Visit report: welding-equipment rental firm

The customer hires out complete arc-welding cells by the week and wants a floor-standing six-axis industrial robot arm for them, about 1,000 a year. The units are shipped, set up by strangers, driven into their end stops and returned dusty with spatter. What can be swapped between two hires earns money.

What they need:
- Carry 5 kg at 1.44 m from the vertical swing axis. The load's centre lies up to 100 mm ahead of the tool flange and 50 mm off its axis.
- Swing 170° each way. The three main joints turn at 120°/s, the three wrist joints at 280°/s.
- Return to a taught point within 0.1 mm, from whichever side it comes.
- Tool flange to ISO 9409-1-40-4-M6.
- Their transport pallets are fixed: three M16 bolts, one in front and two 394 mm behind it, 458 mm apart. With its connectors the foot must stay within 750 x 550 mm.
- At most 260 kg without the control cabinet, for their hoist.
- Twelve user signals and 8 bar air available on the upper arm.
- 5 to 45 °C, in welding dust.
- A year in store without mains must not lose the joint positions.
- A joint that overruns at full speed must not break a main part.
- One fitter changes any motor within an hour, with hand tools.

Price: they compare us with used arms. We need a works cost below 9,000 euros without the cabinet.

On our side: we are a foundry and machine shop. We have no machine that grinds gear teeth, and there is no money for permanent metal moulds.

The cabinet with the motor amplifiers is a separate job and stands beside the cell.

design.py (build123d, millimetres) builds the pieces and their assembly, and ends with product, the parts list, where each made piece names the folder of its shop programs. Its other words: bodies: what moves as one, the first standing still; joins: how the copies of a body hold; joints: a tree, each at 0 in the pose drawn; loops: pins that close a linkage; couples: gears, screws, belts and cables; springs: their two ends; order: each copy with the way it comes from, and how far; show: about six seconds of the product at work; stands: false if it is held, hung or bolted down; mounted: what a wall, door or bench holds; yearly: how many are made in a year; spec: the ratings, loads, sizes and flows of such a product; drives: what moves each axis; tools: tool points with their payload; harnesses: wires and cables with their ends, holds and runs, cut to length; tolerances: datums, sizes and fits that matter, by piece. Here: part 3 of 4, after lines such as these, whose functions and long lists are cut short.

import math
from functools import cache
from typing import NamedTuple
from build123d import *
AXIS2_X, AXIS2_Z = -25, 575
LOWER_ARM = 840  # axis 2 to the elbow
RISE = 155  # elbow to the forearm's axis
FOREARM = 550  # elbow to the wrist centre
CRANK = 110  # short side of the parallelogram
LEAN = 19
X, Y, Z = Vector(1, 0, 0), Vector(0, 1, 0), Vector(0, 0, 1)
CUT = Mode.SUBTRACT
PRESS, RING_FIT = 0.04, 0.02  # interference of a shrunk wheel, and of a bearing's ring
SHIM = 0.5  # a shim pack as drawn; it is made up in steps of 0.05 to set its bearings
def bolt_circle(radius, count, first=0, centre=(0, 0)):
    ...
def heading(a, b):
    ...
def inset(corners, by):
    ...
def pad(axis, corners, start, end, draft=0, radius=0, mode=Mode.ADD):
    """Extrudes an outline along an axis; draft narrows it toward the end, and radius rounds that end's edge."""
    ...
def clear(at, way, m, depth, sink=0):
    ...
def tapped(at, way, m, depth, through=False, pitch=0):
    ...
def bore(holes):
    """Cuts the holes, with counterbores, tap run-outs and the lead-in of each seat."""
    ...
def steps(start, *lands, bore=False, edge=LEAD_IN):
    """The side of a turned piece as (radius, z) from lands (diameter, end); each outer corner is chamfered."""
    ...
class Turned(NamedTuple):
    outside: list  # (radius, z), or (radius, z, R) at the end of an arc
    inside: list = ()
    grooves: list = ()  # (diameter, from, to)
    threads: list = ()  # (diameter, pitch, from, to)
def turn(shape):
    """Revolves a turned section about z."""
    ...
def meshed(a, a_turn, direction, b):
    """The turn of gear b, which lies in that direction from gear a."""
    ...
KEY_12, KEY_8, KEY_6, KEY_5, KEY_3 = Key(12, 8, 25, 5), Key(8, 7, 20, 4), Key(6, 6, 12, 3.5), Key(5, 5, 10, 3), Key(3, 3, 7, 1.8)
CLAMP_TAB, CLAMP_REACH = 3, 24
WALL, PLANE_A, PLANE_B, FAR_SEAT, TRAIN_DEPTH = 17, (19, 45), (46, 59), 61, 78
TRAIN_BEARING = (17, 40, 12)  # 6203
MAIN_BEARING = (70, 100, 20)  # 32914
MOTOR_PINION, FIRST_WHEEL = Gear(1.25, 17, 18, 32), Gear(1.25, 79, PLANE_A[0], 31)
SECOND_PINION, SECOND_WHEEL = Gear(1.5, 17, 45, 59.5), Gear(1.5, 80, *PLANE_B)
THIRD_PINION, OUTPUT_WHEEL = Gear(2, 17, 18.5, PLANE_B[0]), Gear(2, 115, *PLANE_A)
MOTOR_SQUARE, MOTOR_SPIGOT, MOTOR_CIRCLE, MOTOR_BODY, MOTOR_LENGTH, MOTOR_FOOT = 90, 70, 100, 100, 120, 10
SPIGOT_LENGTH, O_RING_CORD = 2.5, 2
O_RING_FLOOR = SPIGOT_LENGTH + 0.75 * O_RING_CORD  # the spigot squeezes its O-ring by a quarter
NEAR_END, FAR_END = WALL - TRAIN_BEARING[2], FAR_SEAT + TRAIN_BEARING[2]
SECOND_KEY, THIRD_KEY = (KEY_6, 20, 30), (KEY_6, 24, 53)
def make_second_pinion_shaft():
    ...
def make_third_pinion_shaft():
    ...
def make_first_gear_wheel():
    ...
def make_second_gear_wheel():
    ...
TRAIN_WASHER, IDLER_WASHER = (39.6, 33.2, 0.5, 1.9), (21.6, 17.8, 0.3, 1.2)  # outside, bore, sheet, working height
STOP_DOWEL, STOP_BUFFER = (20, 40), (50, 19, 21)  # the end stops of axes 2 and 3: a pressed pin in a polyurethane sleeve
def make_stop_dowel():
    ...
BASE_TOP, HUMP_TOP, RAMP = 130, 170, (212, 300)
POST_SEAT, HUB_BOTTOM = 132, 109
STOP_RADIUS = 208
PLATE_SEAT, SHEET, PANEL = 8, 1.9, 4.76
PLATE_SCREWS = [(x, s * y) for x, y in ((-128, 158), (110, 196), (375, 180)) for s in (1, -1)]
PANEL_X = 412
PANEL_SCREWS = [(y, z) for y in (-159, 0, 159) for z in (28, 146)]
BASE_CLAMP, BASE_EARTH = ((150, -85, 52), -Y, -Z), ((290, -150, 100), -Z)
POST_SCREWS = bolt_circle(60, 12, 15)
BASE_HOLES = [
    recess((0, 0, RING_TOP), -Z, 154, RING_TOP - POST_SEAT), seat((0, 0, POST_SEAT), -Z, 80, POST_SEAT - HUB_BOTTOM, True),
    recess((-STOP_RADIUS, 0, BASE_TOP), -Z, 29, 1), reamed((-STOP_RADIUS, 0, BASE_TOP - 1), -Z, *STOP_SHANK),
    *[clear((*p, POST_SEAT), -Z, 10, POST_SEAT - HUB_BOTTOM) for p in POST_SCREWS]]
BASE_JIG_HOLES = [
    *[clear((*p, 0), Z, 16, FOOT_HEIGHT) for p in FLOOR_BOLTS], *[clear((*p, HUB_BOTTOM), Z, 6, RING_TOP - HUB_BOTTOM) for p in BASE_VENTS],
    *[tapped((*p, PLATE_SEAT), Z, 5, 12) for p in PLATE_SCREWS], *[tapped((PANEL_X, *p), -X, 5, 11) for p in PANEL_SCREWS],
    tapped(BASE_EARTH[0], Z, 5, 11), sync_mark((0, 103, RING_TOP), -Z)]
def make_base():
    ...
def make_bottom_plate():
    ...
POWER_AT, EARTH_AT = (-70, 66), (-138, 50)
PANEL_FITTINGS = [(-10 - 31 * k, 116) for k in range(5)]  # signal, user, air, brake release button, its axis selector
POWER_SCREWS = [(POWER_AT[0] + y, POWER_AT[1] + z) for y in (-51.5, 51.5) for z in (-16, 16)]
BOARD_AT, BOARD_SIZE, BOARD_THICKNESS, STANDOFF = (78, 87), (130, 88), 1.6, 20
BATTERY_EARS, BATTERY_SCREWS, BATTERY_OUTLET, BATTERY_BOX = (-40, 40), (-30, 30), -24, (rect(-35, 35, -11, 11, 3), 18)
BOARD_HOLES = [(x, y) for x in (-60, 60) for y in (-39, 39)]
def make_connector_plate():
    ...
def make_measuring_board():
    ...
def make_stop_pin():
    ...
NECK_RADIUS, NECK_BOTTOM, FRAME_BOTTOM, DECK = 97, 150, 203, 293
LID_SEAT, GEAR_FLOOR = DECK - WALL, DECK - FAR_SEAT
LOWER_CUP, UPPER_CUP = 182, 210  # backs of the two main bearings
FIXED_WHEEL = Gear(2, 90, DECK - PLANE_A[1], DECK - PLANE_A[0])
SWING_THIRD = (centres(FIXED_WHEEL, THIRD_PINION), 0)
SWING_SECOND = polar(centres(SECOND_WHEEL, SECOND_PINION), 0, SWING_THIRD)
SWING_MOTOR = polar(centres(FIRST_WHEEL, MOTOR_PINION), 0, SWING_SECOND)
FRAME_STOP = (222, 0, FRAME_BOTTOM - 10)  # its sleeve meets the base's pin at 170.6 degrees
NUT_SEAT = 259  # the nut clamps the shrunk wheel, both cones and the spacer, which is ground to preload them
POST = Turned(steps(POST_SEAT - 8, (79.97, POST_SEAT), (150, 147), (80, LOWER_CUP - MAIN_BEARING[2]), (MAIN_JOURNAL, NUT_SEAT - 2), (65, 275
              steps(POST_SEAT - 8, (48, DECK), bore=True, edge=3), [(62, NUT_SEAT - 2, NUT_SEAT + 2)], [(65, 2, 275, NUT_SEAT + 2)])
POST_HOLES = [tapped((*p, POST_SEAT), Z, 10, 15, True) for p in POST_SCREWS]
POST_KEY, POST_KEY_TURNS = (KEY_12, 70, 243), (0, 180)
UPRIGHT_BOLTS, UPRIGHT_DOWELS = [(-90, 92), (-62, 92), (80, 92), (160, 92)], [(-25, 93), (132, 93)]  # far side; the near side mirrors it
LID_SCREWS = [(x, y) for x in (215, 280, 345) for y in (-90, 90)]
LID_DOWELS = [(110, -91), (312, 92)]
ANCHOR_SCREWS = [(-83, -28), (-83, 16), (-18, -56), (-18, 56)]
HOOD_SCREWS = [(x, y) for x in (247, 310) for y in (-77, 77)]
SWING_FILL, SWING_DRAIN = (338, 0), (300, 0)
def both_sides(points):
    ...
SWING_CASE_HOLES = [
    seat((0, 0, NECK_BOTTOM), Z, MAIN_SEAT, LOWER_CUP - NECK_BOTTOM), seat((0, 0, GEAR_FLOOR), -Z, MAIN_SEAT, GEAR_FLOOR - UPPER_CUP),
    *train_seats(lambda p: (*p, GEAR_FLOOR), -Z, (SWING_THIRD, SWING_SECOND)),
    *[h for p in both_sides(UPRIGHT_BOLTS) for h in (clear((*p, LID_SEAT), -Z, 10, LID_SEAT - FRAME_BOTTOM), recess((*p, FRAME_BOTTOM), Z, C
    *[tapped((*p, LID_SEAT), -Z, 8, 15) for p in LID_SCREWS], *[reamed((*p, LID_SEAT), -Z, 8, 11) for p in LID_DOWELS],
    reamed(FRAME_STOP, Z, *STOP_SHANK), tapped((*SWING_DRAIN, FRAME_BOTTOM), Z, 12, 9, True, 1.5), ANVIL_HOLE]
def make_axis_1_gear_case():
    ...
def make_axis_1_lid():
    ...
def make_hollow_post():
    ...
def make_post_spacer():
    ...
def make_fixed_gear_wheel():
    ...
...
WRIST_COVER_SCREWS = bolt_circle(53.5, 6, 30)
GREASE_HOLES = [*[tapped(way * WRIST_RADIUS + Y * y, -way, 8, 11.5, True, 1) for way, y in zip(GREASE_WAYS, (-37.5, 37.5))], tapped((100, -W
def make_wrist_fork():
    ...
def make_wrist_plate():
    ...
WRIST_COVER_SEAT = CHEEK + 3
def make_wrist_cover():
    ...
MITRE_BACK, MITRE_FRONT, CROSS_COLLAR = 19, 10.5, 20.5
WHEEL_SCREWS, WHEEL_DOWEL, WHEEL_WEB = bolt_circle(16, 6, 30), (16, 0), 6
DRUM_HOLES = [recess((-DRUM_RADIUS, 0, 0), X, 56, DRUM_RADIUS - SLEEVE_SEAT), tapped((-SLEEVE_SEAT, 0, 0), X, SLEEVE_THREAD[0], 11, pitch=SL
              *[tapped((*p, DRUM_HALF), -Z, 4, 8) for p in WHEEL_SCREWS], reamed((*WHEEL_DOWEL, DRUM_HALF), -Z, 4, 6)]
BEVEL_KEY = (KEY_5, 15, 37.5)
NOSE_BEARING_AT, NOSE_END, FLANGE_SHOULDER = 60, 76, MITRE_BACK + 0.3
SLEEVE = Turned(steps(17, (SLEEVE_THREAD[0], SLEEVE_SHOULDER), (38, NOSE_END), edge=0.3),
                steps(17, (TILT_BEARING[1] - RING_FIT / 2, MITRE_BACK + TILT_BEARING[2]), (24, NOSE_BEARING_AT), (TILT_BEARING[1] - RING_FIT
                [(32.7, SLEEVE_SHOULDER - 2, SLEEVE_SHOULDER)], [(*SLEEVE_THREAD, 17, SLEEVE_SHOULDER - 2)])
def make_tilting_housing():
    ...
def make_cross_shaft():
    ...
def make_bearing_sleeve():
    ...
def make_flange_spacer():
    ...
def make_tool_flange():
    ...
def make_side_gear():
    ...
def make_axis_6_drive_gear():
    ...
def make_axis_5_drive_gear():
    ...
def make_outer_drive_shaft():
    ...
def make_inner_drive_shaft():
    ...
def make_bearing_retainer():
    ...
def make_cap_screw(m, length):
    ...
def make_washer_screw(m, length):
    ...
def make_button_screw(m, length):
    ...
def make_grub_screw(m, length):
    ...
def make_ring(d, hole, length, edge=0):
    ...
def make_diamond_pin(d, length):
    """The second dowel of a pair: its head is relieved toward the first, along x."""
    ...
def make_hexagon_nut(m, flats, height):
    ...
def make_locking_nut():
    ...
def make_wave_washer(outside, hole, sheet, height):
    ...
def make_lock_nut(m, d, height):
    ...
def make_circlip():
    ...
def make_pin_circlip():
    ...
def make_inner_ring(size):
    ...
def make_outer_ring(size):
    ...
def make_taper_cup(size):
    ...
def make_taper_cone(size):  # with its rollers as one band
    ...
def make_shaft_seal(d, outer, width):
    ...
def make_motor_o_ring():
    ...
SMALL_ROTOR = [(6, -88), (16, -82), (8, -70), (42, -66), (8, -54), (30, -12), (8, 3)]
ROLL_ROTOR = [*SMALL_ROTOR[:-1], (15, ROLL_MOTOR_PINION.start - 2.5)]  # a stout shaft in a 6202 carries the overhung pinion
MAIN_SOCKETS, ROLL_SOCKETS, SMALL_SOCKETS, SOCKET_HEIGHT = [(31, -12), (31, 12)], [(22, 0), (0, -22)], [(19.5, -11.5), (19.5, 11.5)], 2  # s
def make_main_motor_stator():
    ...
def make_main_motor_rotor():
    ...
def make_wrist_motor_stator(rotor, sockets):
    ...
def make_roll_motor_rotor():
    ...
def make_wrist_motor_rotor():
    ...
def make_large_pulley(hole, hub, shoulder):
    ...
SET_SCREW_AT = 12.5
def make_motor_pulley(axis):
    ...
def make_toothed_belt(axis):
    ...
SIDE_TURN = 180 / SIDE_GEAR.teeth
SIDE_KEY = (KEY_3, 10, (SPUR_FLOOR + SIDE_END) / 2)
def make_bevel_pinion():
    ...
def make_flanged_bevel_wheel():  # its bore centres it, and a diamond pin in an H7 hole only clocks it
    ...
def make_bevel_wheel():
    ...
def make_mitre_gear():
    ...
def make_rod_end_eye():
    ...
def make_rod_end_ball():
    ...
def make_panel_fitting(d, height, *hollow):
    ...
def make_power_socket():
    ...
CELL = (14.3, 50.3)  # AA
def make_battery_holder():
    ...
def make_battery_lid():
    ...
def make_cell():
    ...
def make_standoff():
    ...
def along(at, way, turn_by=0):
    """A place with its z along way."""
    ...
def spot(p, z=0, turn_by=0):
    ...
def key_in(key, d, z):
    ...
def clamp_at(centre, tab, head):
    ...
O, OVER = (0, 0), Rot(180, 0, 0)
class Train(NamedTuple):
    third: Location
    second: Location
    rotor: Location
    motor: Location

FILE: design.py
def train(place, wheel, wheel_turn, points, hand, motor_turn):
    """The points are those of the case's drawing; hand is -1 where the train sees them mirrored."""
    points = [(x, hand * y) for x, y in points]
    third = meshed(wheel, wheel_turn, heading(*points[:2]), THIRD_PINION)
    second = meshed(SECOND_WHEEL, third, heading(*points[1:3]), SECOND_PINION)
    rotor = meshed(FIRST_WHEEL, second, heading(*points[2:]), MOTOR_PINION)
    return Train(*(place * spot(p, 0, t) for p, t in zip((*points[1:], points[3]), (third, second, rotor, motor_turn))))


SIDES = (-1, 1)
TRAINS = [train(along((0, 0, DECK), -Z), FIXED_WHEEL, 0, [O, SWING_THIRD, SWING_SECOND, SWING_MOTOR], -1, 180),
          *[train(along(Y * s * CASE_INNER, Y * s), OUTPUT_WHEEL, -LEAN * (s < 0), [AXIS2, THIRD_AT, SECOND_AT, MOTOR_AT[s]], -s, 180 + MOTOR_TURN[s]) for s in SIDES]]
OUTPUTS = [along((AXIS2_X, s * CASE_INNER, AXIS2_Z), Y * s, -LEAN * (s < 0)) for s in SIDES]
SHOULDER = Pos(AXIS2_X, 0, AXIS2_Z)
ARM = SHOULDER * Rot(0, LEAN, 0)
ROD = SHOULDER * Pos(CRANK, ROD_Y, 0) * Rot(0, LEAN, 0)
ROD_ENDS = [ROD * OVER, ROD * spot(O, LOWER_ARM)]
ROD_PINS = [ROD * along((0, -ROD_Y, z), Y) for z in (0, LOWER_ARM)]
YOKE_PLACE = Pos(SPRING_FOOT[0], YOKE_Y, SPRING_FOOT[1])
STOPS = [*[along((BUFFER_AT[0], s * CASE_INNER, BUFFER_AT[1]), Y * -s) for s in SIDES],
         *[ARM * along((x, y, z), way) for (x, z), y, way in ((FOLD_STOP, CHEEK_INNER, -Y), (RAISE_STOP, RAISE_FACE, Y))]]
STOP_SEATS = (WALL + 1, WALL + 1, HUB_FACE - 1 - CHEEK_INNER, RAISE_FACE - RAISE_BOSS)
SPRING_WAY = Vector(SPRING_HEAD[0] - SPRING_FOOT[0], 0, SPRING_HEAD[1] - SPRING_FOOT[1]).normalized()
UPPER = Pos(ELBOW[0], 0, ELBOW[1] + RISE)
ELBOW_SIDES = [UPPER * along(-Z * RISE, Y * s) for s in SIDES]
FORE = UPPER * along(O, X)
IDLER_TURN = meshed(ROLL_WHEEL, 0, heading(O, IDLER_AT), ROLL_PINION)
IDLER = FORE * spot(IDLER_AT, 0, IDLER_TURN)
SMALL_MOTORS = [FORE * spot(ROLL_MOTOR, ROLL_MOTOR_SEAT, -90), *[FORE * spot(p, MOTOR_PAD, -90 * s) for s, p in zip(SIDES, WRIST_MOTOR.values())]]
BELTS = [FORE * spot(O, BELT_X[k], heading(O, p)) for k, p in WRIST_MOTOR.items()]
MOTOR_PULLEYS = [BELTS[0] * Pos(BELT_CENTRES[5], 0), BELTS[1] * Pos(BELT_CENTRES[6], 0) * OVER]
WRIST = UPPER * Pos(-FOREARM, 0, 0)
BACKWARD, FORWARD = WRIST * along(O, X), WRIST * along(O, -X)
WRIST_SIDES = [WRIST * along(O, Y * s) for s in (1, -1)]  # axis 5, axis 6
SIDE_SHAFTS = [BACKWARD * Rot(0, 0, a) * spot((SIDE_SHAFT, 0), 0, SIDE_TURN) for a in (0, 180)]
PLATE = along(X * PANEL_X, X)
CLAMPS = [*[clamp_at(*c) for c in (BASE_CLAMP, *ANCHOR_CLAMPS)], *[ARM * clamp_at(*c) for c in ARM_CLAMPS], *[UPPER * clamp_at(*c) for c in (ELBOW_CLAMP, LEAD_CLAMP)]]
FITTINGS = [*[PLATE * spot(p, PANEL) for p in PANEL_FITTINGS], *[FORE * spot(p, BELT_SEAT) for p in (USER_OUT, AIR_OUT)]]
BATTERY = PLATE * spot(BOARD_AT, PANEL)
EARTHS = [PLATE * spot(EARTH_AT) * OVER, along(*BASE_EARTH), along(*FRAME_EARTH), ARM * along(*ARM_EARTH), UPPER * along(*ELBOW_EARTH)]

MAIN_BEARINGS = [spot(O, LOWER_CUP) * OVER, spot(O, UPPER_CUP), *[p * q for p in OUTPUTS for q in (spot(O, INNER_CUP), spot(O, OUTER_CUP) * OVER)]]
TRAIN_BEARINGS = [p * spot(O, z) for t in TRAINS for p in t[:2] for z in (NEAR_END, FAR_SEAT)]
TRAIN_WASHERS = [p * spot(O, FAR_END if k else NEAR_END - TRAIN_WASHER[3]) for k, t in enumerate(TRAINS) for p in t[:2]]
SUPPORT_PLACE = SHOULDER * along(O, Y)
CARRIER_SEATS = [along((x, CASE_INNER + BOSS_TOP - CARRIER_SINK, z), Y) for x, z in CARRIER_SCREWS]
IDLER_END = IDLER * spot(O, RING_SPLIT)
SHAFT_BEARINGS = [FORE * spot(O, z) for z in (SHAFT_FRONT, SHAFT_SEAT - SHAFT_BEARING[2])]
WRIST_BEARINGS = [*[p * spot(O, TILT_BEARING_AT) for p in WRIST_SIDES], *[FORWARD * spot(O, z) for z in (MITRE_BACK, NOSE_BEARING_AT)]]
KEEPERS = [FORWARD * spot(O, MITRE_FRONT) * OVER, *[FORE * spot(p, SHAFT_SEAT) for p in KEEPER_SCREWS], WRIST_SIDES[1] * spot(O, MITRE_FRONT) * OVER]
TRUNK, ARM_BUNDLE, MOTOR_LEADS = 21, 16, 7


@cache
def make_cable_clamp(d):
    with BuildPart() as clamp:
        pad("Y", [(0, 0, d / 2 + 2)], -7, 7)
        pad("Z", [(0, -7, 0), (CLAMP_REACH, 0, 7), (0, 7, 0)], -CLAMP_TAB / 2, CLAMP_TAB / 2)
        pad("Y", [(0, 0, d / 2)], -8, 8, mode=CUT)
        bore([clear((CLAMP_REACH, 0, -CLAMP_TAB / 2), Z, 5, CLAMP_TAB)])
    return clamp.part


def make_edge_grommet():
    inner, outer = WINDOW_WALL
    with BuildPart() as grommet:
        pad("Y", HARNESS_WINDOW, inner, outer)
        for start in (inner - 2, outer):
            pad("Y", inset(HARNESS_WINDOW, -3), start, start + 2)
        pad("Y", inset(HARNESS_WINDOW, 2), inner - 2, outer + 2, mode=CUT)
    return grommet.part


@cache
def make_post_grommet():
    with BuildPart() as grommet:
        turn(Turned(steps(-14, (48.4, 0), (56, 4), edge=1), steps(-14, (42, 4), bore=True, edge=1.5)))
    return grommet.part


if __name__ == "__main__":
    third_shaft, second_shaft, second_wheel, first_wheel = make_third_pinion_shaft(), make_second_pinion_shaft(), make_second_gear_wheel(), make_first_gear_wheel()
    output_shaft, output_wheel, side_gear, wrist_cover = make_output_shaft(), make_output_gear_wheel(), make_side_gear(), make_wrist_cover()
    assembly = Compound(children=[
        Location() * make_base(),  # Base-1
        spot(O, PLATE_SEAT - SHEET) * make_bottom_plate(),  # Bottom plate-1
        PLATE * make_connector_plate(),  # Connector plate-1
        *[spot(p, PLATE_SEAT - SHEET) * OVER * make_button_screw(5, 12) for p in PLATE_SCREWS],  # Plate screw
        *[PLATE * spot(p, PANEL) * make_button_screw(5, 12) for p in PANEL_SCREWS],  # Plate screw
        PLATE * spot(POWER_AT, PANEL) * make_power_socket(),  # Power socket-1
        *[PLATE * spot(p, PANEL + 4) * make_button_screw(4, 8) for p in POWER_SCREWS],  # Socket screw
        *[p * spot(O, 1) * make_washer_screw(5, 10) for p in EARTHS],  # Earth screw
        FITTINGS[0] * make_panel_fitting(12, 15, (0, 6), (8.5, 15)),  # Signal socket-1
        *[FITTINGS[k] * make_panel_fitting(12, 15, (0, 6), (8.5, 15)) for k in (1, 5)],  # User socket
        *[FITTINGS[k] * make_panel_fitting(14, 13, (4, 0), (6, 13)) for k in (2, 6)],  # Air fitting
        FITTINGS[3] * make_panel_fitting(19, 14, (0, 7), (15, 14)),  # Brake release button-1
        FITTINGS[4] * make_panel_fitting(15, 7),  # Brake selector-1
        *[p * spot(O, -PANEL if k < len(PANEL_FITTINGS) else BELT_WALL - BELT_SEAT) * OVER * make_hexagon_nut(16, 19, 3) for k, p in enumerate(FITTINGS)],  # Panel nut
        BATTERY * make_battery_holder(),  # Battery holder-1

        BATTERY * along((-CELL[1] / 2, 0, 3 + CELL[0] / 2), X) * make_cell(),  # Backup battery-1
        BATTERY * spot(O, BATTERY_BOX[1]) * make_battery_lid(),  # Battery lid-1
        *[BATTERY * Pos(x, 0, z + 2) * make_button_screw(3, 5) for xs, z in ((BATTERY_EARS, 0), (BATTERY_SCREWS, BATTERY_BOX[1])) for x in xs],  # Board screw
        *[PLATE * spot(BOARD_AT) * OVER * spot(p) * make_standoff() for p in BOARD_HOLES],  # Standoff
        PLATE * spot(BOARD_AT, -STANDOFF) * OVER * make_measuring_board(),  # Measuring board-1
        *[PLATE * spot(BOARD_AT, -STANDOFF) * OVER * spot(p, BOARD_THICKNESS) * make_button_screw(3, 5) for p in BOARD_HOLES],  # Board screw
        Pos(-STOP_RADIUS, 0, BASE_TOP - 1) * make_stop_pin(),  # Stop pin-1
        Pos(*FRAME_STOP) * OVER * make_stop_pin(),  # Stop pin-2
        Pos(*FRAME_STOP) * OVER * make_ring(48, 27, 42, 1),  # Buffer sleeve-1
        Location() * make_hollow_post(),  # Hollow post-1
        Location() * make_post_spacer(),  # Post spacer-1
        *[p * make_post_grommet() for p in (spot(O, DECK), spot(O, POST.inside[0][1]) * OVER)],  # Post grommet
        *[spot(p, HUB_BOTTOM) * OVER * make_cap_screw(10, 35) for p in POST_SCREWS],  # Post screw
        *[spot(O, 0, a) * key_in(*POST_KEY) for a in POST_KEY_TURNS],  # Post key
        Location() * make_fixed_gear_wheel(),  # Fixed gear wheel-1
        spot(O, NUT_SEAT) * make_lock_nut(65, 85, 15),  # Post lock nut-1
        Location() * make_axis_1_gear_case(),  # Axis 1 gear case-1
        Location() * make_axis_1_lid(),  # Axis 1 lid-1
        spot(O, NECK_BOTTOM + 1) * make_shaft_seal(80, 100, 10),  # Neck seal-1
        spot(O, DECK - 2) * OVER * make_shaft_seal(60, 80, 8),  # Lid seal-1
        *[spot(p, DECK - 9) * make_cap_screw(8, 20) for p in LID_SCREWS],  # Lid screw
        *[spot(p, LID_SEAT + 9) * OVER * make_cap_screw(8, 20) for p in ANCHOR_SCREWS],  # Lid screw
        spot(LID_DOWELS[0], LID_SEAT - 10) * make_ring(8, 0, 20, 0.8),  # Case dowel-1
        *[spot(p, DECK - 10) * make_ring(8, 0, 20, 0.8) for p in both_sides(UPRIGHT_DOWELS[:1])],  # Case dowel
        *[along((x, s * (CASE_SPLIT - 10), z), Y * s) * make_ring(8, 0, 20, 0.8) for s in SIDES for x, z in COVER_DOWELS[:1]],  # Case dowel
        spot(LID_DOWELS[1], LID_SEAT - 10, heading(*LID_DOWELS)) * make_diamond_pin(8, 20),  # Diamond pin-1
        *[along((x, s * (CASE_SPLIT - 10), z), Y * s, -s * heading(*COVER_DOWELS)) * make_diamond_pin(8, 20) for s in SIDES for x, z in COVER_DOWELS[1:]],  # Diamond pin
        *[spot(p, DECK - 10) * make_diamond_pin(8, 20) for p in both_sides(UPRIGHT_DOWELS[1:])],  # Diamond pin
        *[spot(p, FRAME_BOTTOM + 15) * OVER * make_cap_screw(10, 90) for p in both_sides(UPRIGHT_BOLTS)],  # Case bolt
        *[p * make_grub_screw(12, 8) for p in (spot(SWING_FILL, DECK), spot(SWING_DRAIN, FRAME_BOTTOM) * OVER)],  # Oil plug
        *[along((x, s * CASE_INNER, z), Y * -s) * make_grub_screw(12, 8) for s in SIDES for x, z in OIL_PLUG_AT],  # Oil plug
        spot(SWING_THIRD, FRAME_BOTTOM) * OVER * make_grub_screw(12, 8),  # Oil plug
        Location() * make_motor_hood(),  # Motor hood-1
        *[spot(p, DECK + HOOD_WALL) * make_button_screw(5, 12) for p in HOOD_SCREWS],  # Deck screw
        *[p * make_taper_cup(MAIN_BEARING) for p in MAIN_BEARINGS],  # Main bearing outer ring
        *[p * make_taper_cone(MAIN_BEARING) for p in MAIN_BEARINGS],  # Main bearing inner ring
        *[p * make_outer_ring(TRAIN_BEARING) for p in TRAIN_BEARINGS],  # Train bearing outer ring
        *[p * make_inner_ring(TRAIN_BEARING) for p in TRAIN_BEARINGS],  # Train bearing inner ring
        *[p * make_wave_washer(*TRAIN_WASHER) for p in TRAIN_WASHERS],  # Train wave washer
        *[t.third * third_shaft for t in TRAINS],  # Third pinion shaft
        *[t.third * second_wheel for t in TRAINS],  # Second gear wheel
        *[t.second * second_shaft for t in TRAINS],  # Second pinion shaft
        *[t.second * first_wheel for t in TRAINS],  # First gear wheel
        *[p * key_in(*key) for t in TRAINS for p, key in zip(t, (THIRD_KEY, SECOND_KEY))],  # Train key
        *[t.motor * spot(O, (SPIGOT_LENGTH + O_RING_FLOOR) / 2) * make_motor_o_ring() for t in TRAINS],  # Motor O-ring
        *[t.motor * make_main_motor_stator() for t in TRAINS],  # Main motor stator
        *[t.rotor * make_main_motor_rotor() for t in TRAINS],  # Main motor rotor
        *[t.motor * spot(p, -MOTOR_FOOT) * OVER * make_cap_screw(6, 20) for t in TRAINS for p in bolt_circle(MOTOR_CIRCLE / 2, 4, 45)],  # Main motor screw
        Location() * make_axis_2_gear_case(),  # Axis 2 gear case-1
        Location() * make_axis_3_gear_case(),  # Axis 3 gear case-1
        Location() * make_axis_2_gear_cover(),  # Axis 2 gear cover-1
        Location() * make_axis_3_gear_cover(),  # Axis 3 gear cover-1
        *[along((x, s * (CASE_OUTER - 12), z), Y * s) * make_cap_screw(6, 30) for s in SIDES for x, z in COVER_SCREWS],  # Cover screw
        *[p * output_shaft for p in OUTPUTS],  # Output shaft
        *[p * key_in(*OUTPUT_KEY) for p in OUTPUTS],  # Output key
        *[p * output_wheel for p in OUTPUTS],  # Output gear wheel
        *[p * spot(O, 2) * make_shaft_seal(*OUTPUT_SEAL) for p in OUTPUTS],  # Output seal
        *[p * spot(O, OUTER_CUP) * make_ring(99.6, 90, SHIM) for p in OUTPUTS],  # Output shim
        *[p * spot(q, OUTPUT_END) * make_ring(*HUB_SEAL) for p in OUTPUTS for q in HUB_SCREWS],  # Hub bonded seal
        *[p * spot(q, OUTER_CUP) * make_cap_screw(10, 100) for p in OUTPUTS for q in HUB_SCREWS],  # Hub screw
        *[p * spot(q, HUB_FACE - CASE_INNER - HUB_DOWEL[1] / 2) * make_ring(HUB_DOWEL[0], 0, HUB_DOWEL[1], 1) for p in OUTPUTS for q in HUB_DOWELS],  # Hub dowel
        *[p * spot(O, -depth) * make_stop_dowel() for p, depth in zip(STOPS, STOP_SEATS)],  # Stop dowel
        *[p * make_ring(*STOP_BUFFER, 1) for p in STOPS],  # Stop buffer
        SUPPORT_PLACE * make_bearing_carrier(),  # Bearing carrier-1
        *[p * make_ring(*CARRIER_SEAL) for p in CARRIER_SEATS],  # Carrier bonded seal
        *[p * spot(O, CARRIER_SEAL[2]) * make_cap_screw(6, 30) for p in CARRIER_SEATS],  # Carrier screw
        SUPPORT_PLACE * spot(O, SUPPORT_Y) * make_outer_ring(SUPPORT_BEARING),  # Support bearing outer ring-1
        SUPPORT_PLACE * spot(O, SUPPORT_Y) * make_inner_ring(SUPPORT_BEARING),  # Support bearing inner ring-1
        ARM * make_lower_arm(),  # Lower arm-1
        ARM * make_edge_grommet(),  # Edge grommet-1
        SHOULDER * make_crank(),  # Crank-1
        ROD * spot(O, ROD_END_SEAT) * make_tie_rod(),  # Tie rod-1
        ROD_ENDS[0] * make_rod_end_eye(),  # Rod end eye-1
        ROD_ENDS[1] * make_rod_end_eye(),  # Fine rod end eye-1
        ROD_ENDS[0] * make_rod_end_ball(),  # Rod end ball-1
        ROD_ENDS[1] * make_rod_end_ball(),  # Fine rod end ball-1
        ROD_ENDS[0] * spot(O, -ROD_END_SEAT) * make_hexagon_nut(12, 18, JAM_NUT),  # Jam nut-1
        ROD_ENDS[1] * spot(O, -ROD_END_SEAT) * make_hexagon_nut(12, 18, JAM_NUT),  # Fine jam nut-1
        ROD_PINS[0] * make_crank_pin(),  # Crank pin-1
        ROD_PINS[1] * make_tail_pin(),  # Tail pin-1
        *[p * spot(O, ROD_CLIP_AT, 180) * make_pin_circlip() for p in ROD_PINS],  # Pin circlip
        *[p * along(h.at, X) * make_grub_screw(4, 10) for p, h in ((SHOULDER, CRANK_HOLES[-1]), (UPPER, HOUSING_JIG_HOLES[-1]))],  # Pin screw
        Location() * make_spring_anchor(),  # Spring anchor-1
        YOKE_PLACE * make_spring_yoke(),  # Spring yoke-1
        YOKE_PLACE * along(-Y * YOKE_BUSH[2] / 2, Y) * make_ring(*YOKE_BUSH, 0.3),  # Yoke bush-1
        YOKE_PLACE * spot(O, YOKE_BOSS) * OVER * make_ring(24, 13, 2.5),  # Yoke washer-1
        YOKE_PLACE * spot(O, YOKE_BOSS - 2.5) * OVER * make_locking_nut(),  # Yoke nut-1
        along((SPRING_FOOT[0], 0, SPRING_FOOT[1]), Y) * make_lower_spring_pin(),  # Lower spring pin-1
        ARM * along((SPRING_TOP[0], 0, SPRING_TOP[1]), Y) * make_upper_spring_pin(),  # Upper spring pin-1
        *[along(Vector(SPRING_FOOT[0], y, SPRING_FOOT[1]) - SPRING_WAY * HOOK_REACH, SPRING_WAY) * make_balancing_spring() for y in SPRING_Y],  # Balancing spring
        *[p * make_cable_clamp(TRUNK) for p in CLAMPS[:2]],  # Trunk clamp
        *[p * make_cable_clamp(ARM_BUNDLE) for p in CLAMPS[2:-1]],  # Cable clamp
        CLAMPS[-1] * make_cable_clamp(MOTOR_LEADS),  # Lead clamp-1
        *[p * Pos(CLAMP_REACH, 0, CLAMP_TAB / 2) * make_button_screw(5, 12) for p in CLAMPS],  # Clamp screw
        UPPER * make_elbow_housing(),  # Elbow housing-1
        ELBOW_SIDES[1] * make_elbow_shaft(),  # Elbow shaft-1
        *[p * spot(O, LUG_INNER + 0.5) * make_shaft_seal(25, 40, 7) for p in ELBOW_SIDES],  # Elbow seal
        *[p * spot(O, ELBOW_CUP) * make_taper_cup(ELBOW_BEARING) for p in ELBOW_SIDES],  # Elbow bearing outer ring
        *[p * spot(O, ELBOW_CUP) * make_taper_cone(ELBOW_BEARING) for p in ELBOW_SIDES],  # Elbow bearing inner ring
        *[p * spot(O, ELBOW_NUT) * make_lock_nut(20, 32, 6) for p in ELBOW_SIDES],  # Elbow lock nut
        ELBOW_SIDES[0] * spot(O, LUG_OUTER) * make_long_elbow_cap(),  # Long elbow cap-1
        ELBOW_SIDES[1] * spot(O, LUG_OUTER) * make_short_elbow_cap(),  # Short elbow cap-1
        UPPER * make_belt_case(),  # Belt case-1
        FORE * spot(RING_DOWELS[0], RING_SPLIT - 8) * make_ring(6, 0, 16, 0.6),  # Housing dowel-1
        FORE * spot(RING_DOWELS[1], RING_SPLIT - 8, heading(*RING_DOWELS)) * make_diamond_pin(6, 16),  # Small diamond pin-1
        BACKWARD * spot(WRIST_DOWELS[0], WRIST_REAR - 10) * make_ring(6, 0, 16, 0.6),  # Wrist dowel-1
        BACKWARD * spot(WRIST_DOWELS[1], WRIST_REAR - 10, heading(*WRIST_DOWELS)) * make_diamond_pin(6, 16),  # Small diamond pin-2
        *[FORE * spot(p, RING_REAR) * make_cap_screw(5, 20) for p in RING_SCREWS],  # Housing screw
        UPPER * make_belt_cover(),  # Belt cover-1
        *[FORE * spot(p, TAIL - 7) * make_cap_screw(4, 35) for p in BELT_SCREWS],  # Belt cover screw
        FORE * make_forearm_spindle(),  # Forearm spindle-1
        FORE * make_forearm_tube(),  # Forearm tube-1
        BACKWARD * make_wrist_plate(),  # Wrist plate-1
        FORE * spot(O, NOSE) * make_outer_ring(FRONT_BEARING),  # Front forearm bearing outer ring-1
        FORE * spot(O, NOSE) * make_inner_ring(FRONT_BEARING),  # Front forearm bearing inner ring-1
        FORE * spot(O, ROLL_FLOOR - REAR_BEARING[2]) * make_outer_ring(REAR_BEARING),  # Rear forearm bearing outer ring-1
        FORE * spot(O, ROLL_FLOOR - REAR_BEARING[2]) * make_inner_ring(REAR_BEARING),  # Rear forearm bearing inner ring-1
        FORE * spot(O, ROLL_FLOOR - REAR_BEARING[2] - SHIM) * make_ring(56, 50.1, SHIM),  # Forearm shim-1
        FORE * make_axis_4_gear_wheel(),  # Axis 4 gear wheel-1
        FORE * spot(ROLL_SLOT_ARC[1], ROLL_WHEEL.end - 16) * make_ring(6, 3.6, 16, 0.4),  # Roll stop spring pin-1
        FORE * spot(O, ROLL_WHEEL.end) * make_lock_nut(40, 58, 9),  # Forearm lock nut-1
        IDLER * make_intermediate_pinion_shaft(),  # Intermediate pinion shaft-1
        IDLER * make_intermediate_gear_wheel(),  # Intermediate gear wheel-1
        IDLER * spot(O, THRUST_SEAT - IDLER_NEEDLES[2]) * make_ring(*IDLER_NEEDLES, 0.3),  # Intermediate needle bearing-1
        IDLER * spot(O, THRUST_SEAT) * make_ring(*IDLER_THRUST),  # Intermediate thrust washer-1
        IDLER_END * make_outer_ring(IDLER_BEARING),  # Intermediate bearing outer ring-1
        IDLER_END * make_inner_ring(IDLER_BEARING),  # Intermediate bearing inner ring-1
        IDLER_END * spot(O, IDLER_BEARING[2]) * make_wave_washer(*IDLER_WASHER),  # Intermediate wave washer-1
        SMALL_MOTORS[0] * make_wrist_motor_stator(ROLL_ROTOR, ROLL_SOCKETS),  # Roll motor stator-1
        FORE * spot(ROLL_MOTOR, ROLL_MOTOR_SEAT, meshed(IDLER_WHEEL, IDLER_TURN, heading(IDLER_AT, ROLL_MOTOR), ROLL_MOTOR_PINION)) * make_roll_motor_rotor(),  # Roll motor rotor-1
        *[p * make_wrist_motor_stator(SMALL_ROTOR, SMALL_SOCKETS) for p in SMALL_MOTORS[1:]],  # Wrist motor stator
        *[FORE * spot(p, MOTOR_PAD, heading(O, p)) * make_wrist_motor_rotor() for p in WRIST_MOTOR.values()],  # Wrist motor rotor
        *[p * spot(q, -SMALL_FOOT) * OVER * make_washer_screw(4, 16) for p in SMALL_MOTORS for q in bolt_circle(SMALL_CIRCLE / 2, 4, 45)],  # Wrist motor screw
        MOTOR_PULLEYS[0] * make_motor_pulley(5),  # Motor pulley-1
        MOTOR_PULLEYS[1] * make_motor_pulley(6),  # Axis 6 motor pulley-1
        *[p * along((8.5, 0, SET_SCREW_AT), X) * make_grub_screw(4, 5) for p in MOTOR_PULLEYS],  # Set screw
        BELTS[0] * make_toothed_belt(5),  # Toothed belt-1
        BELTS[1] * make_toothed_belt(6),  # Axis 6 belt-1
        FORE * spot(O, BELT_X[5]) * make_large_pulley(25 - PRESS / 2, 28.6, SHAFT_SEAT - BELT_X[5]),  # Axis 5 pulley-1
        FORE * spot(O, BELT_X[6]) * make_large_pulley(10 - PRESS / 2, 12.6, SHAFT_REAR - BELT_X[6]),  # Axis 6 pulley-1
        FORE * spot(O, CLIP_AT) * make_circlip(),  # Pulley circlip-1
        FORE * make_outer_drive_shaft(),  # Outer drive shaft-1
        FORE * make_inner_drive_shaft(),  # Inner drive shaft-1
        *[p * make_outer_ring(SHAFT_BEARING) for p in SHAFT_BEARINGS],  # Drive shaft bearing outer ring
        *[p * make_inner_ring(SHAFT_BEARING) for p in SHAFT_BEARINGS],  # Drive shaft bearing inner ring
        FORE * spot(O, SHAFT_REAR - TAIL_BEARING[2]) * make_outer_ring(TAIL_BEARING),  # Tail bearing outer ring-1
        FORE * spot(O, SHAFT_REAR - TAIL_BEARING[2]) * make_inner_ring(TAIL_BEARING),  # Tail bearing inner ring-1
        BACKWARD * spot(O, OUTER_GEAR.start + 0.5) * make_ring(14, 10.03, 10, 0.3),  # Drive shaft needle bearing-1
        BACKWARD * make_axis_5_drive_gear(),  # Axis 5 drive gear-1
        BACKWARD * make_axis_6_drive_gear(),  # Axis 6 drive gear-1
        BACKWARD * spot(O, INNER_GEAR.end) * make_ring(18, 10.1, 0.9),  # Thrust washer-1
        WRIST * make_wrist_fork(),  # Wrist fork-1
        *[BACKWARD * spot(p, WRIST_REAR + WRIST_PLATE) * make_cap_screw(5, 20) for p in WRIST_SCREWS],  # Wrist screw
        *[p * wrist_cover for p in WRIST_SIDES],  # Wrist cover
        *[p * spot(O, TILT_BEARING_AT + TILT_BEARING[2]) * make_ring(27.8, 22, SHIM) for p in WRIST_SIDES],  # Wrist shim
        *[p * spot(q, WRIST_COVER_SEAT) * make_cap_screw(3, 8) for p in WRIST_SIDES for q in WRIST_COVER_SCREWS],  # Wrist cover screw
        *[p * make_bevel_pinion() for p in SIDE_SHAFTS],  # Bevel pinion
        SIDE_SHAFTS[0] * spot(O, SPUR_FLOOR + SIDE_END) * OVER * side_gear,  # Side gear-1
        SIDE_SHAFTS[1] * side_gear,  # Side gear-2
        *[p * spot(O, SPUR_FLOOR - SIDE_BEARING[2]) * make_outer_ring(SIDE_BEARING) for p in SIDE_SHAFTS],  # Pinion bearing outer ring
        *[p * spot(O, SPUR_FLOOR - SIDE_BEARING[2]) * make_inner_ring(SIDE_BEARING) for p in SIDE_SHAFTS],  # Pinion bearing inner ring
        *[p * spot(O, 55) * make_ring(21, 15.03, 12, 0.3) for p in SIDE_SHAFTS],  # Pinion needle bearing
        BACKWARD * spot(O, SPUR_FLOOR) * make_bearing_retainer(),  # Bearing retainer-1
        *[BACKWARD * spot(p, SPUR_FLOOR + SHEET) * make_button_screw(4, 8) for p in RETAINER_SCREWS],  # Retainer screw with thread lock
        *[WRIST * along(h.at, -h.way) * make_grub_screw(8, 8) for h in GREASE_HOLES],  # Grease plug
        WRIST_SIDES[0] * spot(O, SIDE_SHAFT) * make_flanged_bevel_wheel(),  # Flanged bevel wheel-1
        *[WRIST_SIDES[0] * spot(p, DRUM_HALF + WHEEL_WEB) * make_cap_screw(4, 12) for p in WHEEL_SCREWS],  # Wheel screw
        WRIST_SIDES[0] * spot(WHEEL_DOWEL, DRUM_HALF - 6) * make_diamond_pin(4, 12),  # Wheel dowel-1
        WRIST_SIDES[1] * spot(O, SIDE_SHAFT) * make_bevel_wheel(),  # Bevel wheel-1
        WRIST_SIDES[1] * spot(O, CROSS_COLLAR + CROSS_BEARING[2]) * make_ring(21, 15.1, SHIM),  # Wheel shim-1
        *[p * spot(O, SLOT_HALF - 0.3) * make_shaft_seal(*TRUNNION_SEAL) for p in WRIST_SIDES],  # Trunnion seal
        WRIST_SIDES[1] * spot(O, DRUM_HALF - TRUNNION_BEARING[2]) * make_outer_ring(TRUNNION_BEARING),  # Trunnion bearing outer ring-1
        WRIST_SIDES[1] * spot(O, DRUM_HALF - TRUNNION_BEARING[2]) * make_inner_ring(TRUNNION_BEARING),  # Trunnion bearing inner ring-1
        WRIST_SIDES[0] * make_tilting_housing(),  # Tilting housing-1
        WRIST_SIDES[1] * make_cross_shaft(),  # Cross shaft-1
        WRIST_SIDES[1] * spot(O, CROSS_COLLAR) * make_outer_ring(CROSS_BEARING),  # Cross shaft bearing outer ring-1
        WRIST_SIDES[1] * spot(O, CROSS_COLLAR) * make_inner_ring(CROSS_BEARING),  # Cross shaft bearing inner ring-1
        *[p * make_outer_ring(TILT_BEARING) for p in WRIST_BEARINGS],  # Wrist bearing outer ring
        *[p * make_inner_ring(TILT_BEARING) for p in WRIST_BEARINGS],  # Wrist bearing inner ring
        *[p * make_mitre_gear() for p in (WRIST_SIDES[1], FORWARD)],  # Mitre gear
        FORWARD * make_bearing_sleeve(),  # Bearing sleeve-1
        FORWARD * spot(O, SLEEVE_SEAT) * make_ring(38, 35.1, SHIM),  # Sleeve shim-1
        FORWARD * make_flange_spacer(),  # Flange spacer-1
        FORWARD * spot(O, NOSE_END - 1.5) * OVER * make_shaft_seal(17, 30, 7),  # Flange seal-1
        FORWARD * make_tool_flange(),  # Tool flange-1
        *[p * make_ring(12, 4.3, 1) for p in KEEPERS],  # Keeper washer
        *[p * spot(O, 1) * make_button_screw(4, 8) for p in KEEPERS],  # Retainer screw with thread lock
        FORE * key_in(*SPINDLE_KEY),  # Spindle key-1
        WRIST_SIDES[1] * key_in(*BEVEL_KEY),  # Wheel key-1
        *[p * key_in(*key) for p, key in ((IDLER, IDLER_KEY), (FORE, OUTER_KEY), (FORE, INNER_KEYS[0]), (FORE, INNER_KEYS[1]))],  # Small key
        *[p * key_in(*SIDE_KEY) for p in SIDE_SHAFTS],  # Small key
    ])


# ---------------------------------------------------------------- the product
ORANGE, BLACK = "#f05a22 paint", "#111111 paint"
IRON, CAST_ALU, BAR_ALU = "cast iron", "aluminium A356", "aluminium 6061-T6"
GEAR_STEEL, ALLOY, WELDABLE = "case-hardening steel 16MnCr5", "alloy steel 42CrMo4", "structural steel S355"


def copies(name, *numbers):
    return [f"{name}-{k}" for k in numbers or (1,)]


def run(name, first, last):
    return copies(name, *range(first, last + 1))


def made(material, finish, *names, **more):
    return {n: {"folder": n.lower().replace(" ", "_"), "material": material, "finish": finish, **more} for n in names}


def bought(name, material, finish, grams, **more):
    return {"bought": name, "material": material, "finish": finish, "grams": grams, **more}


def thread(male, d, pitch, start, end):
    return {"male": male, "d": d, "pitch": pitch, "from": [0, 0, start], "to": [0, 0, end]}


def taps(holes):
    return [{"male": False, "d": h.d, "pitch": h.pitch, "from": h.at, "to": h.at + h.way * h.depth} for h in holes if h.kind == "tap"]


def cut_threads(shape):
    return [thread(True, *t) for t in shape.threads]


def bearing(name, sold_as, *grams):
    return {f"{name} bearing {ring} ring": bought(sold_as, "bearing steel 100Cr6", "ground steel", g) if g else {"bought": sold_as} for ring, g in zip(("outer", "inner"), grams or (0, 0))}


def seal(size, grams):
    return bought(f"rotary shaft seal {size}, type A, nbr", "rubber", "black rubber", grams)


MAIN_MOTOR = "AC servo motor 230 V 1 kW, 3.2 N m, 3000 rpm, IP65, with pinion, shaft seal, resolver, thermistor and 24 V brake 5 N m"
SMALL_MOTOR = "AC servo motor 230 V 200 W, 0.64 N m, 3000 rpm, IP65, with {}resolver, thermistor and 24 V brake 1.3 N m"
ROD_END = "sealed rod end, ISO 12240-4 series K, bore 12, stud M12"
FINE_ROD_END = f"{ROD_END}x{ROD_FINE_PITCH}"
LOCKED_SCREW = "Retainer screw with thread lock"
PANEL_THREAD = [thread(True, 16, 1.5, 0, -16)]
PIECES = {
    **made(IRON, ORANGE, "Base", threads=taps(BASE_HOLES + BASE_JIG_HOLES)), **made(IRON, ORANGE, "Axis 1 gear case", threads=taps(SWING_CASE_HOLES)),
    **made(IRON, ORANGE, "Axis 1 lid", "Axis 2 gear case", "Axis 3 gear case", "Axis 2 gear cover", "Axis 3 gear cover"),
    **made("ductile iron", ORANGE, "Spring anchor"), **made("ductile iron", ORANGE, "Crank", threads=taps(CRANK_HOLES)),
    **made(CAST_ALU, ORANGE, "Motor hood", "Lower arm", "Belt case", "Belt cover", "Wrist fork"),

    **made(CAST_ALU, ORANGE, "Elbow housing", threads=taps(HOUSING_HOLES + HOUSING_JIG_HOLES)),
    **made(BAR_ALU, ORANGE, "Long elbow cap", "Short elbow cap", "Wrist cover"),
    **made("mild steel S235", "zinc steel", "Bottom plate", "Connector plate", "Bearing retainer"),
    **made(ALLOY, "ground steel", "First gear wheel", "Second gear wheel", "Fixed gear wheel", "Output gear wheel"),
    **made(GEAR_STEEL, "ground steel", "Second pinion shaft", "Third pinion shaft", "Axis 4 gear wheel",
           "Intermediate pinion shaft", "Intermediate gear wheel", "Axis 5 drive gear", "Axis 6 drive gear", "Side gear"),
    **made(ALLOY, "bright steel", "Hollow post", threads=cut_threads(POST) + taps(POST_HOLES)), **made(ALLOY, "bright steel", "Elbow shaft", threads=cut_threads(ELBOW_SHAFT)),
    **made(ALLOY, "blackened steel", "Spring yoke", threads=cut_threads(YOKE)), **made(ALLOY, "bright steel", "Cross shaft", "Tool flange", "Output shaft", "Lower spring pin", "Upper spring pin", "Stop dowel"),
    **made(ALLOY, "blackened steel", "Crank pin", "Tail pin"),
    **made(ALLOY, ORANGE, "Stop pin"), **made("steel C45", "bright steel", "Post spacer", "Flange spacer"), **made("steel C45", ORANGE, "Bearing sleeve", threads=cut_threads(SLEEVE)),
    **made("steel C45", ORANGE, "Tilting housing", threads=taps(DRUM_HOLES)), **made("steel C45", "blackened steel", "Bearing carrier"),
    **made(WELDABLE, BLACK, "Forearm tube"), **made(WELDABLE, BLACK, "Forearm spindle", threads=cut_threads(SPINDLE)), **made(WELDABLE, ORANGE, "Wrist plate", "Tie rod"),
    **made(WELDABLE, "bright steel", "Outer drive shaft"), **made("hardened shaft steel", "ground steel", "Inner drive shaft"),
    **made("spring steel", "blackened steel", "Balancing spring"), **made("FR4", "green", "Measuring board"),
    "Main motor stator": bought(MAIN_MOTOR, "steel", ORANGE, 2900), "Main motor rotor": bought(MAIN_MOTOR, "steel", "bright steel", 1050),
    "Roll motor stator": bought(SMALL_MOTOR.format("pinion on a 15 mm shaft, "), "steel", ORANGE, 950), "Roll motor rotor": bought(SMALL_MOTOR.format("pinion on a 15 mm shaft, "), "steel", "bright steel", 345),
    "Wrist motor stator": bought(SMALL_MOTOR.format(""), "steel", ORANGE, 950), "Wrist motor rotor": bought(SMALL_MOTOR.format(""), "steel", "bright steel", 290),
    **bearing("Main", "taper roller bearing 32914, 70 x 100 x 20", 170, 320), **bearing("Elbow", "taper roller bearing 32005 X, 25 x 47 x 15, class P5", 38, 75),
    **bearing("Support", "ball bearing 61816-2RS, 80 x 100 x 10", 90, 60), **bearing("Front forearm", "ball bearing 61912-2RS, 60 x 85 x 13", 120, 80),
    **bearing("Rear forearm", "ball bearing 61910-2RS, 50 x 72 x 12", 85, 55), **bearing("Train", "BEARING 6203"), **bearing("Intermediate", "BEARING 608"),
    **bearing("Drive shaft", "BEARING 6805"), **bearing("Tail", "BEARING 6800"), **bearing("Pinion", "BEARING 6000"), **bearing("Cross shaft", "BEARING 6202"), **bearing("Wrist", "BEARING 6902"),
    **bearing("Trunnion", "ball bearing 61809-2RS, 45 x 58 x 7", 24, 16),
    "Yoke bush": bought("wrapped composite bush 12 x 14 x 12", "steel, PTFE-lined", "bright steel", 3.6),
    **{name: bought(f"wave spring washer for bearing {size}", "spring steel", "bright steel", grams, flexible=True)
       for name, size, grams in (("Train wave washer", "6203, 39.6 x 33.2 x 0.5, 70 N", 1.4), ("Intermediate wave washer", "608, 21.6 x 17.8 x 0.3, 30 N", 0.3))},
    "Drive shaft needle bearing": bought("drawn cup needle bearing HK1010, 10 x 14 x 10", "bearing steel 100Cr6", "bright steel", 4),
    "Intermediate needle bearing": bought("drawn cup needle bearing HK0808, 8 x 12 x 8", "bearing steel 100Cr6", "bright steel", 2.7),
    "Pinion needle bearing": bought("drawn cup needle bearing HK1512, 15 x 21 x 12", "bearing steel 100Cr6", "bright steel", 11),
    "Neck seal": seal("80 x 100 x 10", 58), "Lid seal": seal("60 x 80 x 8", 39), "Output seal": seal("68 x 90 x 10", 55), "Elbow seal": seal("25 x 40 x 7", 12), "Flange seal": seal("17 x 30 x 7", 8),
    "Trunnion seal": seal("45 x 55 x 4", 5),
    **{name: bought(f"bonded seal washer {hole} x {d} x {thick}, steel with nbr lip", "steel", "zinc steel", grams)
       for name, (d, hole, thick), grams in (("Hub bonded seal", HUB_SEAL, 1), ("Carrier bonded seal", CARRIER_SEAL, 0.25))},
    "Bevel pinion": bought("bevel gear pinion with shaft, module 1.25, 12 teeth, hardened and lapped", GEAR_STEEL, "ground steel", 130),
    "Bevel wheel": bought("bevel gear wheel, module 1.25, 72 teeth, hardened and lapped", GEAR_STEEL, "ground steel", 260),
    "Flanged bevel wheel": bought("bevel gear wheel with bolting flange, module 1.25, 72 teeth, hardened and lapped", GEAR_STEEL, "ground steel", 280),
    "Mitre gear": bought("mitre gear, module 1.5, 20 teeth, hardened, square bore 10 H7", GEAR_STEEL, "ground steel", 27),
    **{name: bought("timing belt HTD 3M, 3 mm pitch, 9 wide, endless, 420 long, 140 teeth", "rubber", "black rubber", 8, flexible=True) for name in ("Toothed belt", "Axis 6 belt")},
    **{name: bought(f"timing pulley HTD 3M, {teeth} teeth, 9 mm belt, bore 8", "aluminium", "aluminium", grams, threads=taps([tapped((8.5, 0, SET_SCREW_AT), -X, 4, 4.5)]))
       for name, teeth, grams in (("Motor pulley", SMALL_PULLEY[5], 14), ("Axis 6 motor pulley", SMALL_PULLEY[6], 18))},
    "Axis 5 pulley": bought("timing pulley HTD 3M, 80 teeth, 9 mm belt, bore 25, keyway", "aluminium", "aluminium", 115),
    "Axis 6 pulley": bought("timing pulley HTD 3M, 80 teeth, 9 mm belt, bore 10, keyway", "aluminium", "aluminium", 125),
    "Rod end eye": bought(ROD_END, "zinc steel", "zinc steel", 59, threads=[thread(True, 12, 1.75, -54, -21)]), "Rod end ball": bought(ROD_END, "bearing steel", "chrome", 26),
    "Fine rod end eye": bought(FINE_ROD_END, "zinc steel", "zinc steel", 59, threads=[thread(True, 12, ROD_FINE_PITCH, -54, -21)]), "Fine rod end ball": bought(FINE_ROD_END, "bearing steel", "chrome", 26),
    "Post lock nut": bought("slotted lock nut KMK13, M65x2, with locking insert", "steel", "blackened steel", 240, threads=[thread(False, 65, 2, 0, 15)]),
    "Forearm lock nut": bought("slotted lock nut KM8, M40x1.5", "steel", "blackened steel", 85, threads=[thread(False, 40, 1.5, 0, 9)]),
    "Elbow lock nut": bought("slotted lock nut KM4, M20x1", "steel", "blackened steel", 19, threads=[thread(False, 20, 1, 0, 6)]),
    **{name: bought(f"parallel key DIN6885 A {k.width} x {k.height} x {k.length}, steel C45", "steel C45", "bright steel", grams)
       for name, k, grams in (("Post key", KEY_12, 19), ("Output key", KEY_8, 8), ("Train key", KEY_6, 3), ("Spindle key", KEY_5, 1.8), ("Wheel key", KEY_5, 1.8), ("Small key", KEY_3, 0.5))},
    "Wrist motor screw": bought("socket cap screw M4x16 with captive washer", "steel", "zinc steel", 2.5, threads=[thread(True, 4, 0.7, 0, -15.2)]),
    "Oil plug": bought("screw plug M12x1.5, hexagon socket, with sealant", "steel", "zinc steel", 6, threads=[thread(True, 12, 1.5, 0, -8)]),
    "Grease plug": bought("taper screw plug DIN906 M8x1, steel, hexagon socket 4", "steel", ORANGE, 2.5, threads=[thread(True, 8, 1, 0, -8)]),
    "Earth screw": bought("socket cap screw M5x10 with captive toothed washer", "steel", "zinc steel", 3.3, threads=[thread(True, 5, 0.8, 0, -9)]),
    "Hub dowel": bought("hardened dowel pin {} m6 x {}, steel, ISO 8734".format(*HUB_DOWEL), "hardened steel, 60 HRC", "ground steel", 18),
    **{name: bought(f"diamond locating pin {size}, shank p6, hardened steel", "hardened steel, 60 HRC", "ground steel", grams)
       for name, size, grams in (("Diamond pin", "8 x 20", 6.5), ("Small diamond pin", "6 x 16", 3), ("Wheel dowel", "4 x 12", 1))},
    "Stop buffer": bought("polyurethane rubber buffer sleeve 19 x 50 x 21, 90 Shore A", "rubber", "black rubber", 42),
    "Buffer sleeve": bought("polyurethane rubber buffer sleeve 27 x 48 x 42, 90 Shore A", "rubber", "black rubber", 62),
    "Trunk clamp": bought(f"cable clamp {TRUNK} mm, rubber-lined steel, M5", "steel", "zinc steel", 20),
    "Cable clamp": bought(f"cable clamp {ARM_BUNDLE} mm, rubber-lined steel, M5", "steel", "zinc steel", 16),
    "Lead clamp": bought(f"cable clamp {MOTOR_LEADS} mm, rubber-lined steel, M5", "steel", "zinc steel", 11),
    "Edge grommet": bought("rubber edge grommet strip for a 7 mm wall", "rubber", "black rubber", 12),
    "Post grommet": bought("rubber grommet for a 48 mm tube end, bore 42, nbr", "rubber", "black rubber", 12),
    "Power socket": bought("heavy-duty panel socket size 16 B, 72 crimp contacts 10 A and leading PE", "aluminium", "grey paint", 220),
    **{name: bought(f"M12 panel socket, {poles} poles, M16 mounting thread", "brass", "nickel", 24, threads=PANEL_THREAD) for name, poles in (("Signal socket", 4), ("User socket", 12))},
    "Air fitting": bought("push-in bulkhead fitting for 6 mm hose, M16", "brass", "nickel", 28, threads=PANEL_THREAD),
    "Brake release button": bought("panel push button 16 mm with guard collar, momentary, 24 V 5 A", "brass", "black plastic", 22, threads=PANEL_THREAD),
    "Brake selector": bought("panel key switch 16 mm, off and 6 positions, 24 V 1 A", "brass", "nickel", 26, threads=PANEL_THREAD),
    "Panel nut": bought("hexagon panel nut M16x1.5", "brass", "nickel", 3, threads=[thread(False, 16, 1.5, 0, 3)]),
    "Backup battery": bought("primary cell ER14505, AA, lithium thionyl chloride 3.6 V 2.6 Ah", "steel", "blue plastic", 18),
    "Battery holder": bought("sealed holder for one AA cell, with contact springs, fuse and leads", "ABS", "black plastic", 19, threads=taps([tapped((x, 0, BATTERY_BOX[1]), -Z, 3, 5) for x in BATTERY_SCREWS])),
    "Battery lid": bought("gasketed lid of the sealed holder", "ABS", "black plastic", 3),
    "Standoff": bought("hexagon standoff M3 x 20, male-female", "brass", "brass", 4, threads=[thread(True, 3, 0.5, 0, -4.5), thread(False, 3, 0.5, STANDOFF, STANDOFF - 7)]),
    "Roll stop spring pin": bought("slotted spring pin ISO 8752, 6 x 16", "spring steel", "blackened steel", 2.2),
    **{name: bought(f"steel shim pack {size}", "steel", "bright steel", grams) for name, size, grams in (
        ("Output shim", "90 x 100", 5.6), ("Forearm shim", "50 x 56", 1.9), ("Wrist shim", "22 x 28", 0.9), ("Wheel shim", "15 x 21", 0.7), ("Sleeve shim", "35 x 38", 0.7))},
    "Thrust washer": bought("thrust washer 10 x 18 x 0.9, bronze", "phosphor bronze", "bronze", 1.5),
    "Intermediate thrust washer": bought("thrust washer 8 x 16 x 1, bronze", "phosphor bronze", "bronze", 1.3),
    "Pulley circlip": bought("circlip for a 10 mm shaft, DIN 471", "spring steel", "blackened steel", 0.3, flexible=True),
    "Pin circlip": bought("shaft circlip DIN 471 12 x 1, groove 11.5 x 1.1", "spring steel", "blackened steel", 0.5, flexible=True),
    "Keeper washer": bought("large washer DIN9021 M4", "steel", "zinc steel", 0.8),
    **{name: {"bought": size} for size, names in {
        "ISO4762 M10x35": ["Post screw"], "ISO4762 M10x90": ["Case bolt"], "ISO4762 M10x100": ["Hub screw"], "ISO4762 M8x20": ["Lid screw"], "ISO4762 M6x20": ["Main motor screw"],
        "ISO4762 M6x30": ["Carrier screw"], "ISO4762 M5x20": ["Housing screw", "Wrist screw"], "ISO4762 M4x35": ["Belt cover screw"],
        "ISO7380 M5x12": ["Plate screw", "Deck screw", "Clamp screw"], "ISO7380 M4x8": ["Socket screw", LOCKED_SCREW], "ISO4762 M4x12": ["Wheel screw"], "ISO7380 M3x5": ["Board screw"],
        "ISO4026 M4x5": ["Set screw"], "ISO4035 M12": ["Jam nut"], "ISO7040 M12": ["Yoke nut"], "ISO7089 M12": ["Yoke washer"], "ORING 66x2": ["Motor O-ring"],
        "ISO2338 8x20": ["Case dowel"], "ISO2338 6x16": ["Housing dowel", "Wrist dowel"], "ISO4026 M4x10": ["Pin screw"], f"ISO4035 M12x{ROD_FINE_PITCH}": ["Fine jam nut"]}.items() for name in names},
    "Cover screw": {"bought": "ISO4762 M6x30", "finish": ORANGE}, "Wrist cover screw": {"bought": "ISO4762 M3x8", "finish": ORANGE},
}

# Each bearing: its name and number, then the body and the seat of its outer ring, and those of its inner ring.
TRAIN_HOMES = [("Axis 1 lid-1", "Axis 1 gear case-1"), ("Axis 2 gear case-1", "Axis 2 gear cover-1"), ("Axis 3 gear case-1", "Axis 3 gear cover-1")]
BEARINGS = [
    *[("Main", k, "frame", "Axis 1 gear case-1", "base", "Hollow post-1") for k in (1, 2)],
    *[("Main", 2 * k + j + 1, "frame", TRAIN_HOMES[k][j], body, f"Output shaft-{k}") for k, body in ((1, "lower arm"), (2, "crank")) for j in (0, 1)],
    *[("Train", 4 * k + 2 * i + j + 1, "frame", TRAIN_HOMES[k][j], f"{stage.lower()} shaft {k + 1}", f"{stage} pinion shaft-{k + 1}")
      for k in range(3) for i, stage in enumerate(("Third", "Second")) for j in (0, 1)],
    ("Support", 1, "lower arm", "Lower arm-1", "frame", "Bearing carrier-1"),
    *[("Elbow", k, "upper arm", "Elbow housing-1", "lower arm", "Elbow shaft-1") for k in (1, 2)],
    *[(name, 1, "upper arm", "Elbow housing-1", "forearm", "Forearm spindle-1") for name in ("Front forearm", "Rear forearm")],
    ("Intermediate", 1, "upper arm", "Belt case-1", "intermediate shaft", "Intermediate pinion shaft-1"),
    ("Drive shaft", 1, "forearm", "Wrist plate-1", "outer shaft", "Outer drive shaft-1"), ("Drive shaft", 2, "upper arm", "Belt case-1", "outer shaft", "Outer drive shaft-1"),
    ("Tail", 1, "outer shaft", "Outer drive shaft-1", "inner shaft", "Inner drive shaft-1"),
    *[("Pinion", k, "forearm", "Wrist fork-1", f"side shaft {k + 4}", f"Bevel pinion-{k}") for k in (1, 2)],
    ("Cross shaft", 1, "tilting housing", "Tilting housing-1", "cross shaft", "Cross shaft-1"),
    ("Trunnion", 1, "forearm", "Wrist fork-1", "tilting housing", "Tilting housing-1"),
    ("Wrist", 1, "forearm", "Wrist cover-1", "tilting housing", "Tilting housing-1"), ("Wrist", 2, "forearm", "Wrist cover-2", "cross shaft", "Cross shaft-1"),
    *[("Wrist", k, "tilting housing", "Bearing sleeve-1", "flange", "Tool flange-1") for k in (3, 4)]]


def rings(name, *numbers):
    return [f"{name} bearing {ring} ring-{k}" for k in numbers or (1,) for ring in ("outer", "inner")]


def one_each(*names):
    return [f"{n}-1" for n in names]


BODIES = {
    "base": one_each("Base", "Hollow post", "Fixed gear wheel"),
    "frame": [*one_each("Axis 1 gear case", "Axis 1 lid", "Axis 2 gear case", "Axis 3 gear case", "Axis 2 gear cover", "Axis 3 gear cover", "Motor hood", "Neck seal", "Lid seal", "Buffer sleeve",
                        "Bearing carrier", "Spring anchor", "Spring yoke", "Yoke bush", "Yoke washer", "Yoke nut", "Lower spring pin", "Cable clamp"),
              "Stop pin-2", "Trunk clamp-2", *copies("Clamp screw", 2, 3), "Earth screw-3", *run("Train wave washer", 1, 6),
              *[c for name, n in (("Lid screw", 10), ("Case dowel", 5), ("Diamond pin", 5), ("Case bolt", 8), ("Oil plug", 11), ("Deck screw", 4), ("Main motor stator", 3), ("Main motor screw", 12),
                                  ("Cover screw", 2 * len(COVER_SCREWS)), ("Output seal", 2), ("Output shim", 2), ("Motor O-ring", 3), ("Stop dowel", 2), ("Stop buffer", 2), ("Carrier screw", len(CARRIER_SCREWS)),
                                  ("Carrier bonded seal", len(CARRIER_SCREWS))) for c in run(name, 1, n)]],
    "lower arm": [*one_each("Lower arm", "Output shaft", "Output key", "Output gear wheel", "Upper spring pin", "Elbow shaft", "Edge grommet"), *run("Hub screw", 1, 8), *copies("Elbow lock nut", 1, 2), *copies("Balancing spring", 1, 2),
                  *run("Cable clamp", 2, 4), *run("Clamp screw", 4, 6), *run("Hub bonded seal", 1, 8), *copies("Hub dowel", 1, 2), *copies("Stop dowel", 3, 4), *copies("Stop buffer", 3, 4), "Earth screw-4"],
    "crank": [*one_each("Crank", "Crank pin", "Rod end ball", "Pin screw", "Pin circlip"), "Output shaft-2", "Output key-2", "Output gear wheel-2", *run("Hub screw", 9, 16),
              *run("Hub bonded seal", 9, 16), *copies("Hub dowel", 3, 4)],
    "tie rod": one_each("Tie rod", "Rod end eye", "Jam nut", "Fine rod end eye", "Fine jam nut"),
    "upper arm": [*one_each("Elbow housing", "Belt case", "Belt cover", "Long elbow cap", "Short elbow cap", "Roll motor stator", "Tail pin",
                            "Intermediate needle bearing", "Intermediate thrust washer", "Intermediate wave washer"), "Pin screw-2", "Pin circlip-2", "Fine rod end ball-1",
                  "Cable clamp-5", "Lead clamp-1", *copies("Clamp screw", 7, 8), "Earth screw-5", "User socket-2", "Air fitting-2", *copies("Panel nut", 6, 7), *copies("Keeper washer", 2, 3), *copies(LOCKED_SCREW, 4, 5),
                  *[c for name, n in (("Elbow seal", 2), ("Housing dowel", 1), ("Small diamond pin", 1), ("Housing screw", 6), ("Belt cover screw", 5), ("Wrist motor stator", 2), ("Wrist motor screw", 12), ("Toothed belt", 1), ("Axis 6 belt", 1))
                    for c in run(name, 1, n)]],
    "forearm": [*one_each("Forearm spindle", "Forearm tube", "Wrist plate", "Wrist fork", "Axis 4 gear wheel", "Roll stop spring pin", "Forearm lock nut", "Spindle key", "Forearm shim", "Bearing retainer"),
                *[c for name, n in (("Wrist screw", 4), ("Wrist cover", 2), ("Wrist shim", 2), ("Wrist cover screw", 12), ("Pinion needle bearing", 2), (LOCKED_SCREW, 2),
                                    ("Wrist dowel", 1), ("Trunnion seal", 2), ("Grease plug", 3)) for c in run(name, 1, n)], "Small diamond pin-2"],
    "tilting housing": [*one_each("Tilting housing", "Flanged bevel wheel", "Wheel dowel", "Bearing sleeve", "Sleeve shim", "Flange seal"), *run("Wheel screw", 1, 6)],
    "flange": [*one_each("Tool flange", "Flange spacer", "Keeper washer"), *copies(LOCKED_SCREW, 3), "Mitre gear-2"],
    **{f"third shaft {k}": [f"Third pinion shaft-{k}", f"Train key-{2 * k - 1}", f"Second gear wheel-{k}"] for k in (1, 2, 3)},
    **{f"second shaft {k}": [f"Second pinion shaft-{k}", f"Train key-{2 * k}", f"First gear wheel-{k}"] for k in (1, 2, 3)},
    **{f"rotor {k}": [f"Main motor rotor-{k}"] for k in (1, 2, 3)},
    "intermediate shaft": one_each("Intermediate pinion shaft", "Small key", "Intermediate gear wheel"),
    "rotor 4": ["Roll motor rotor-1"],
    **{f"rotor {k + 4}": [f"Wrist motor rotor-{k}", pulley, f"Set screw-{k}"] for k, pulley in enumerate(one_each("Motor pulley", "Axis 6 motor pulley"), 1)},
    "outer shaft": [*one_each("Outer drive shaft", "Axis 5 drive gear", "Axis 5 pulley", "Drive shaft needle bearing"), "Small key-2"],
    "inner shaft": [*one_each("Inner drive shaft", "Axis 6 drive gear", "Axis 6 pulley", "Thrust washer", "Pulley circlip"), *copies("Small key", 3, 4)],
    **{f"side shaft {k + 4}": [f"Bevel pinion-{k}", f"Side gear-{k}", f"Small key-{k + 4}"] for k in (1, 2)},
    "cross shaft": ["Cross shaft-1", "Mitre gear-1", "Wheel key-1", "Wheel shim-1", "Keeper washer-4", *copies(LOCKED_SCREW, 6)],
    "bevel wheel 6": ["Bevel wheel-1"],
}
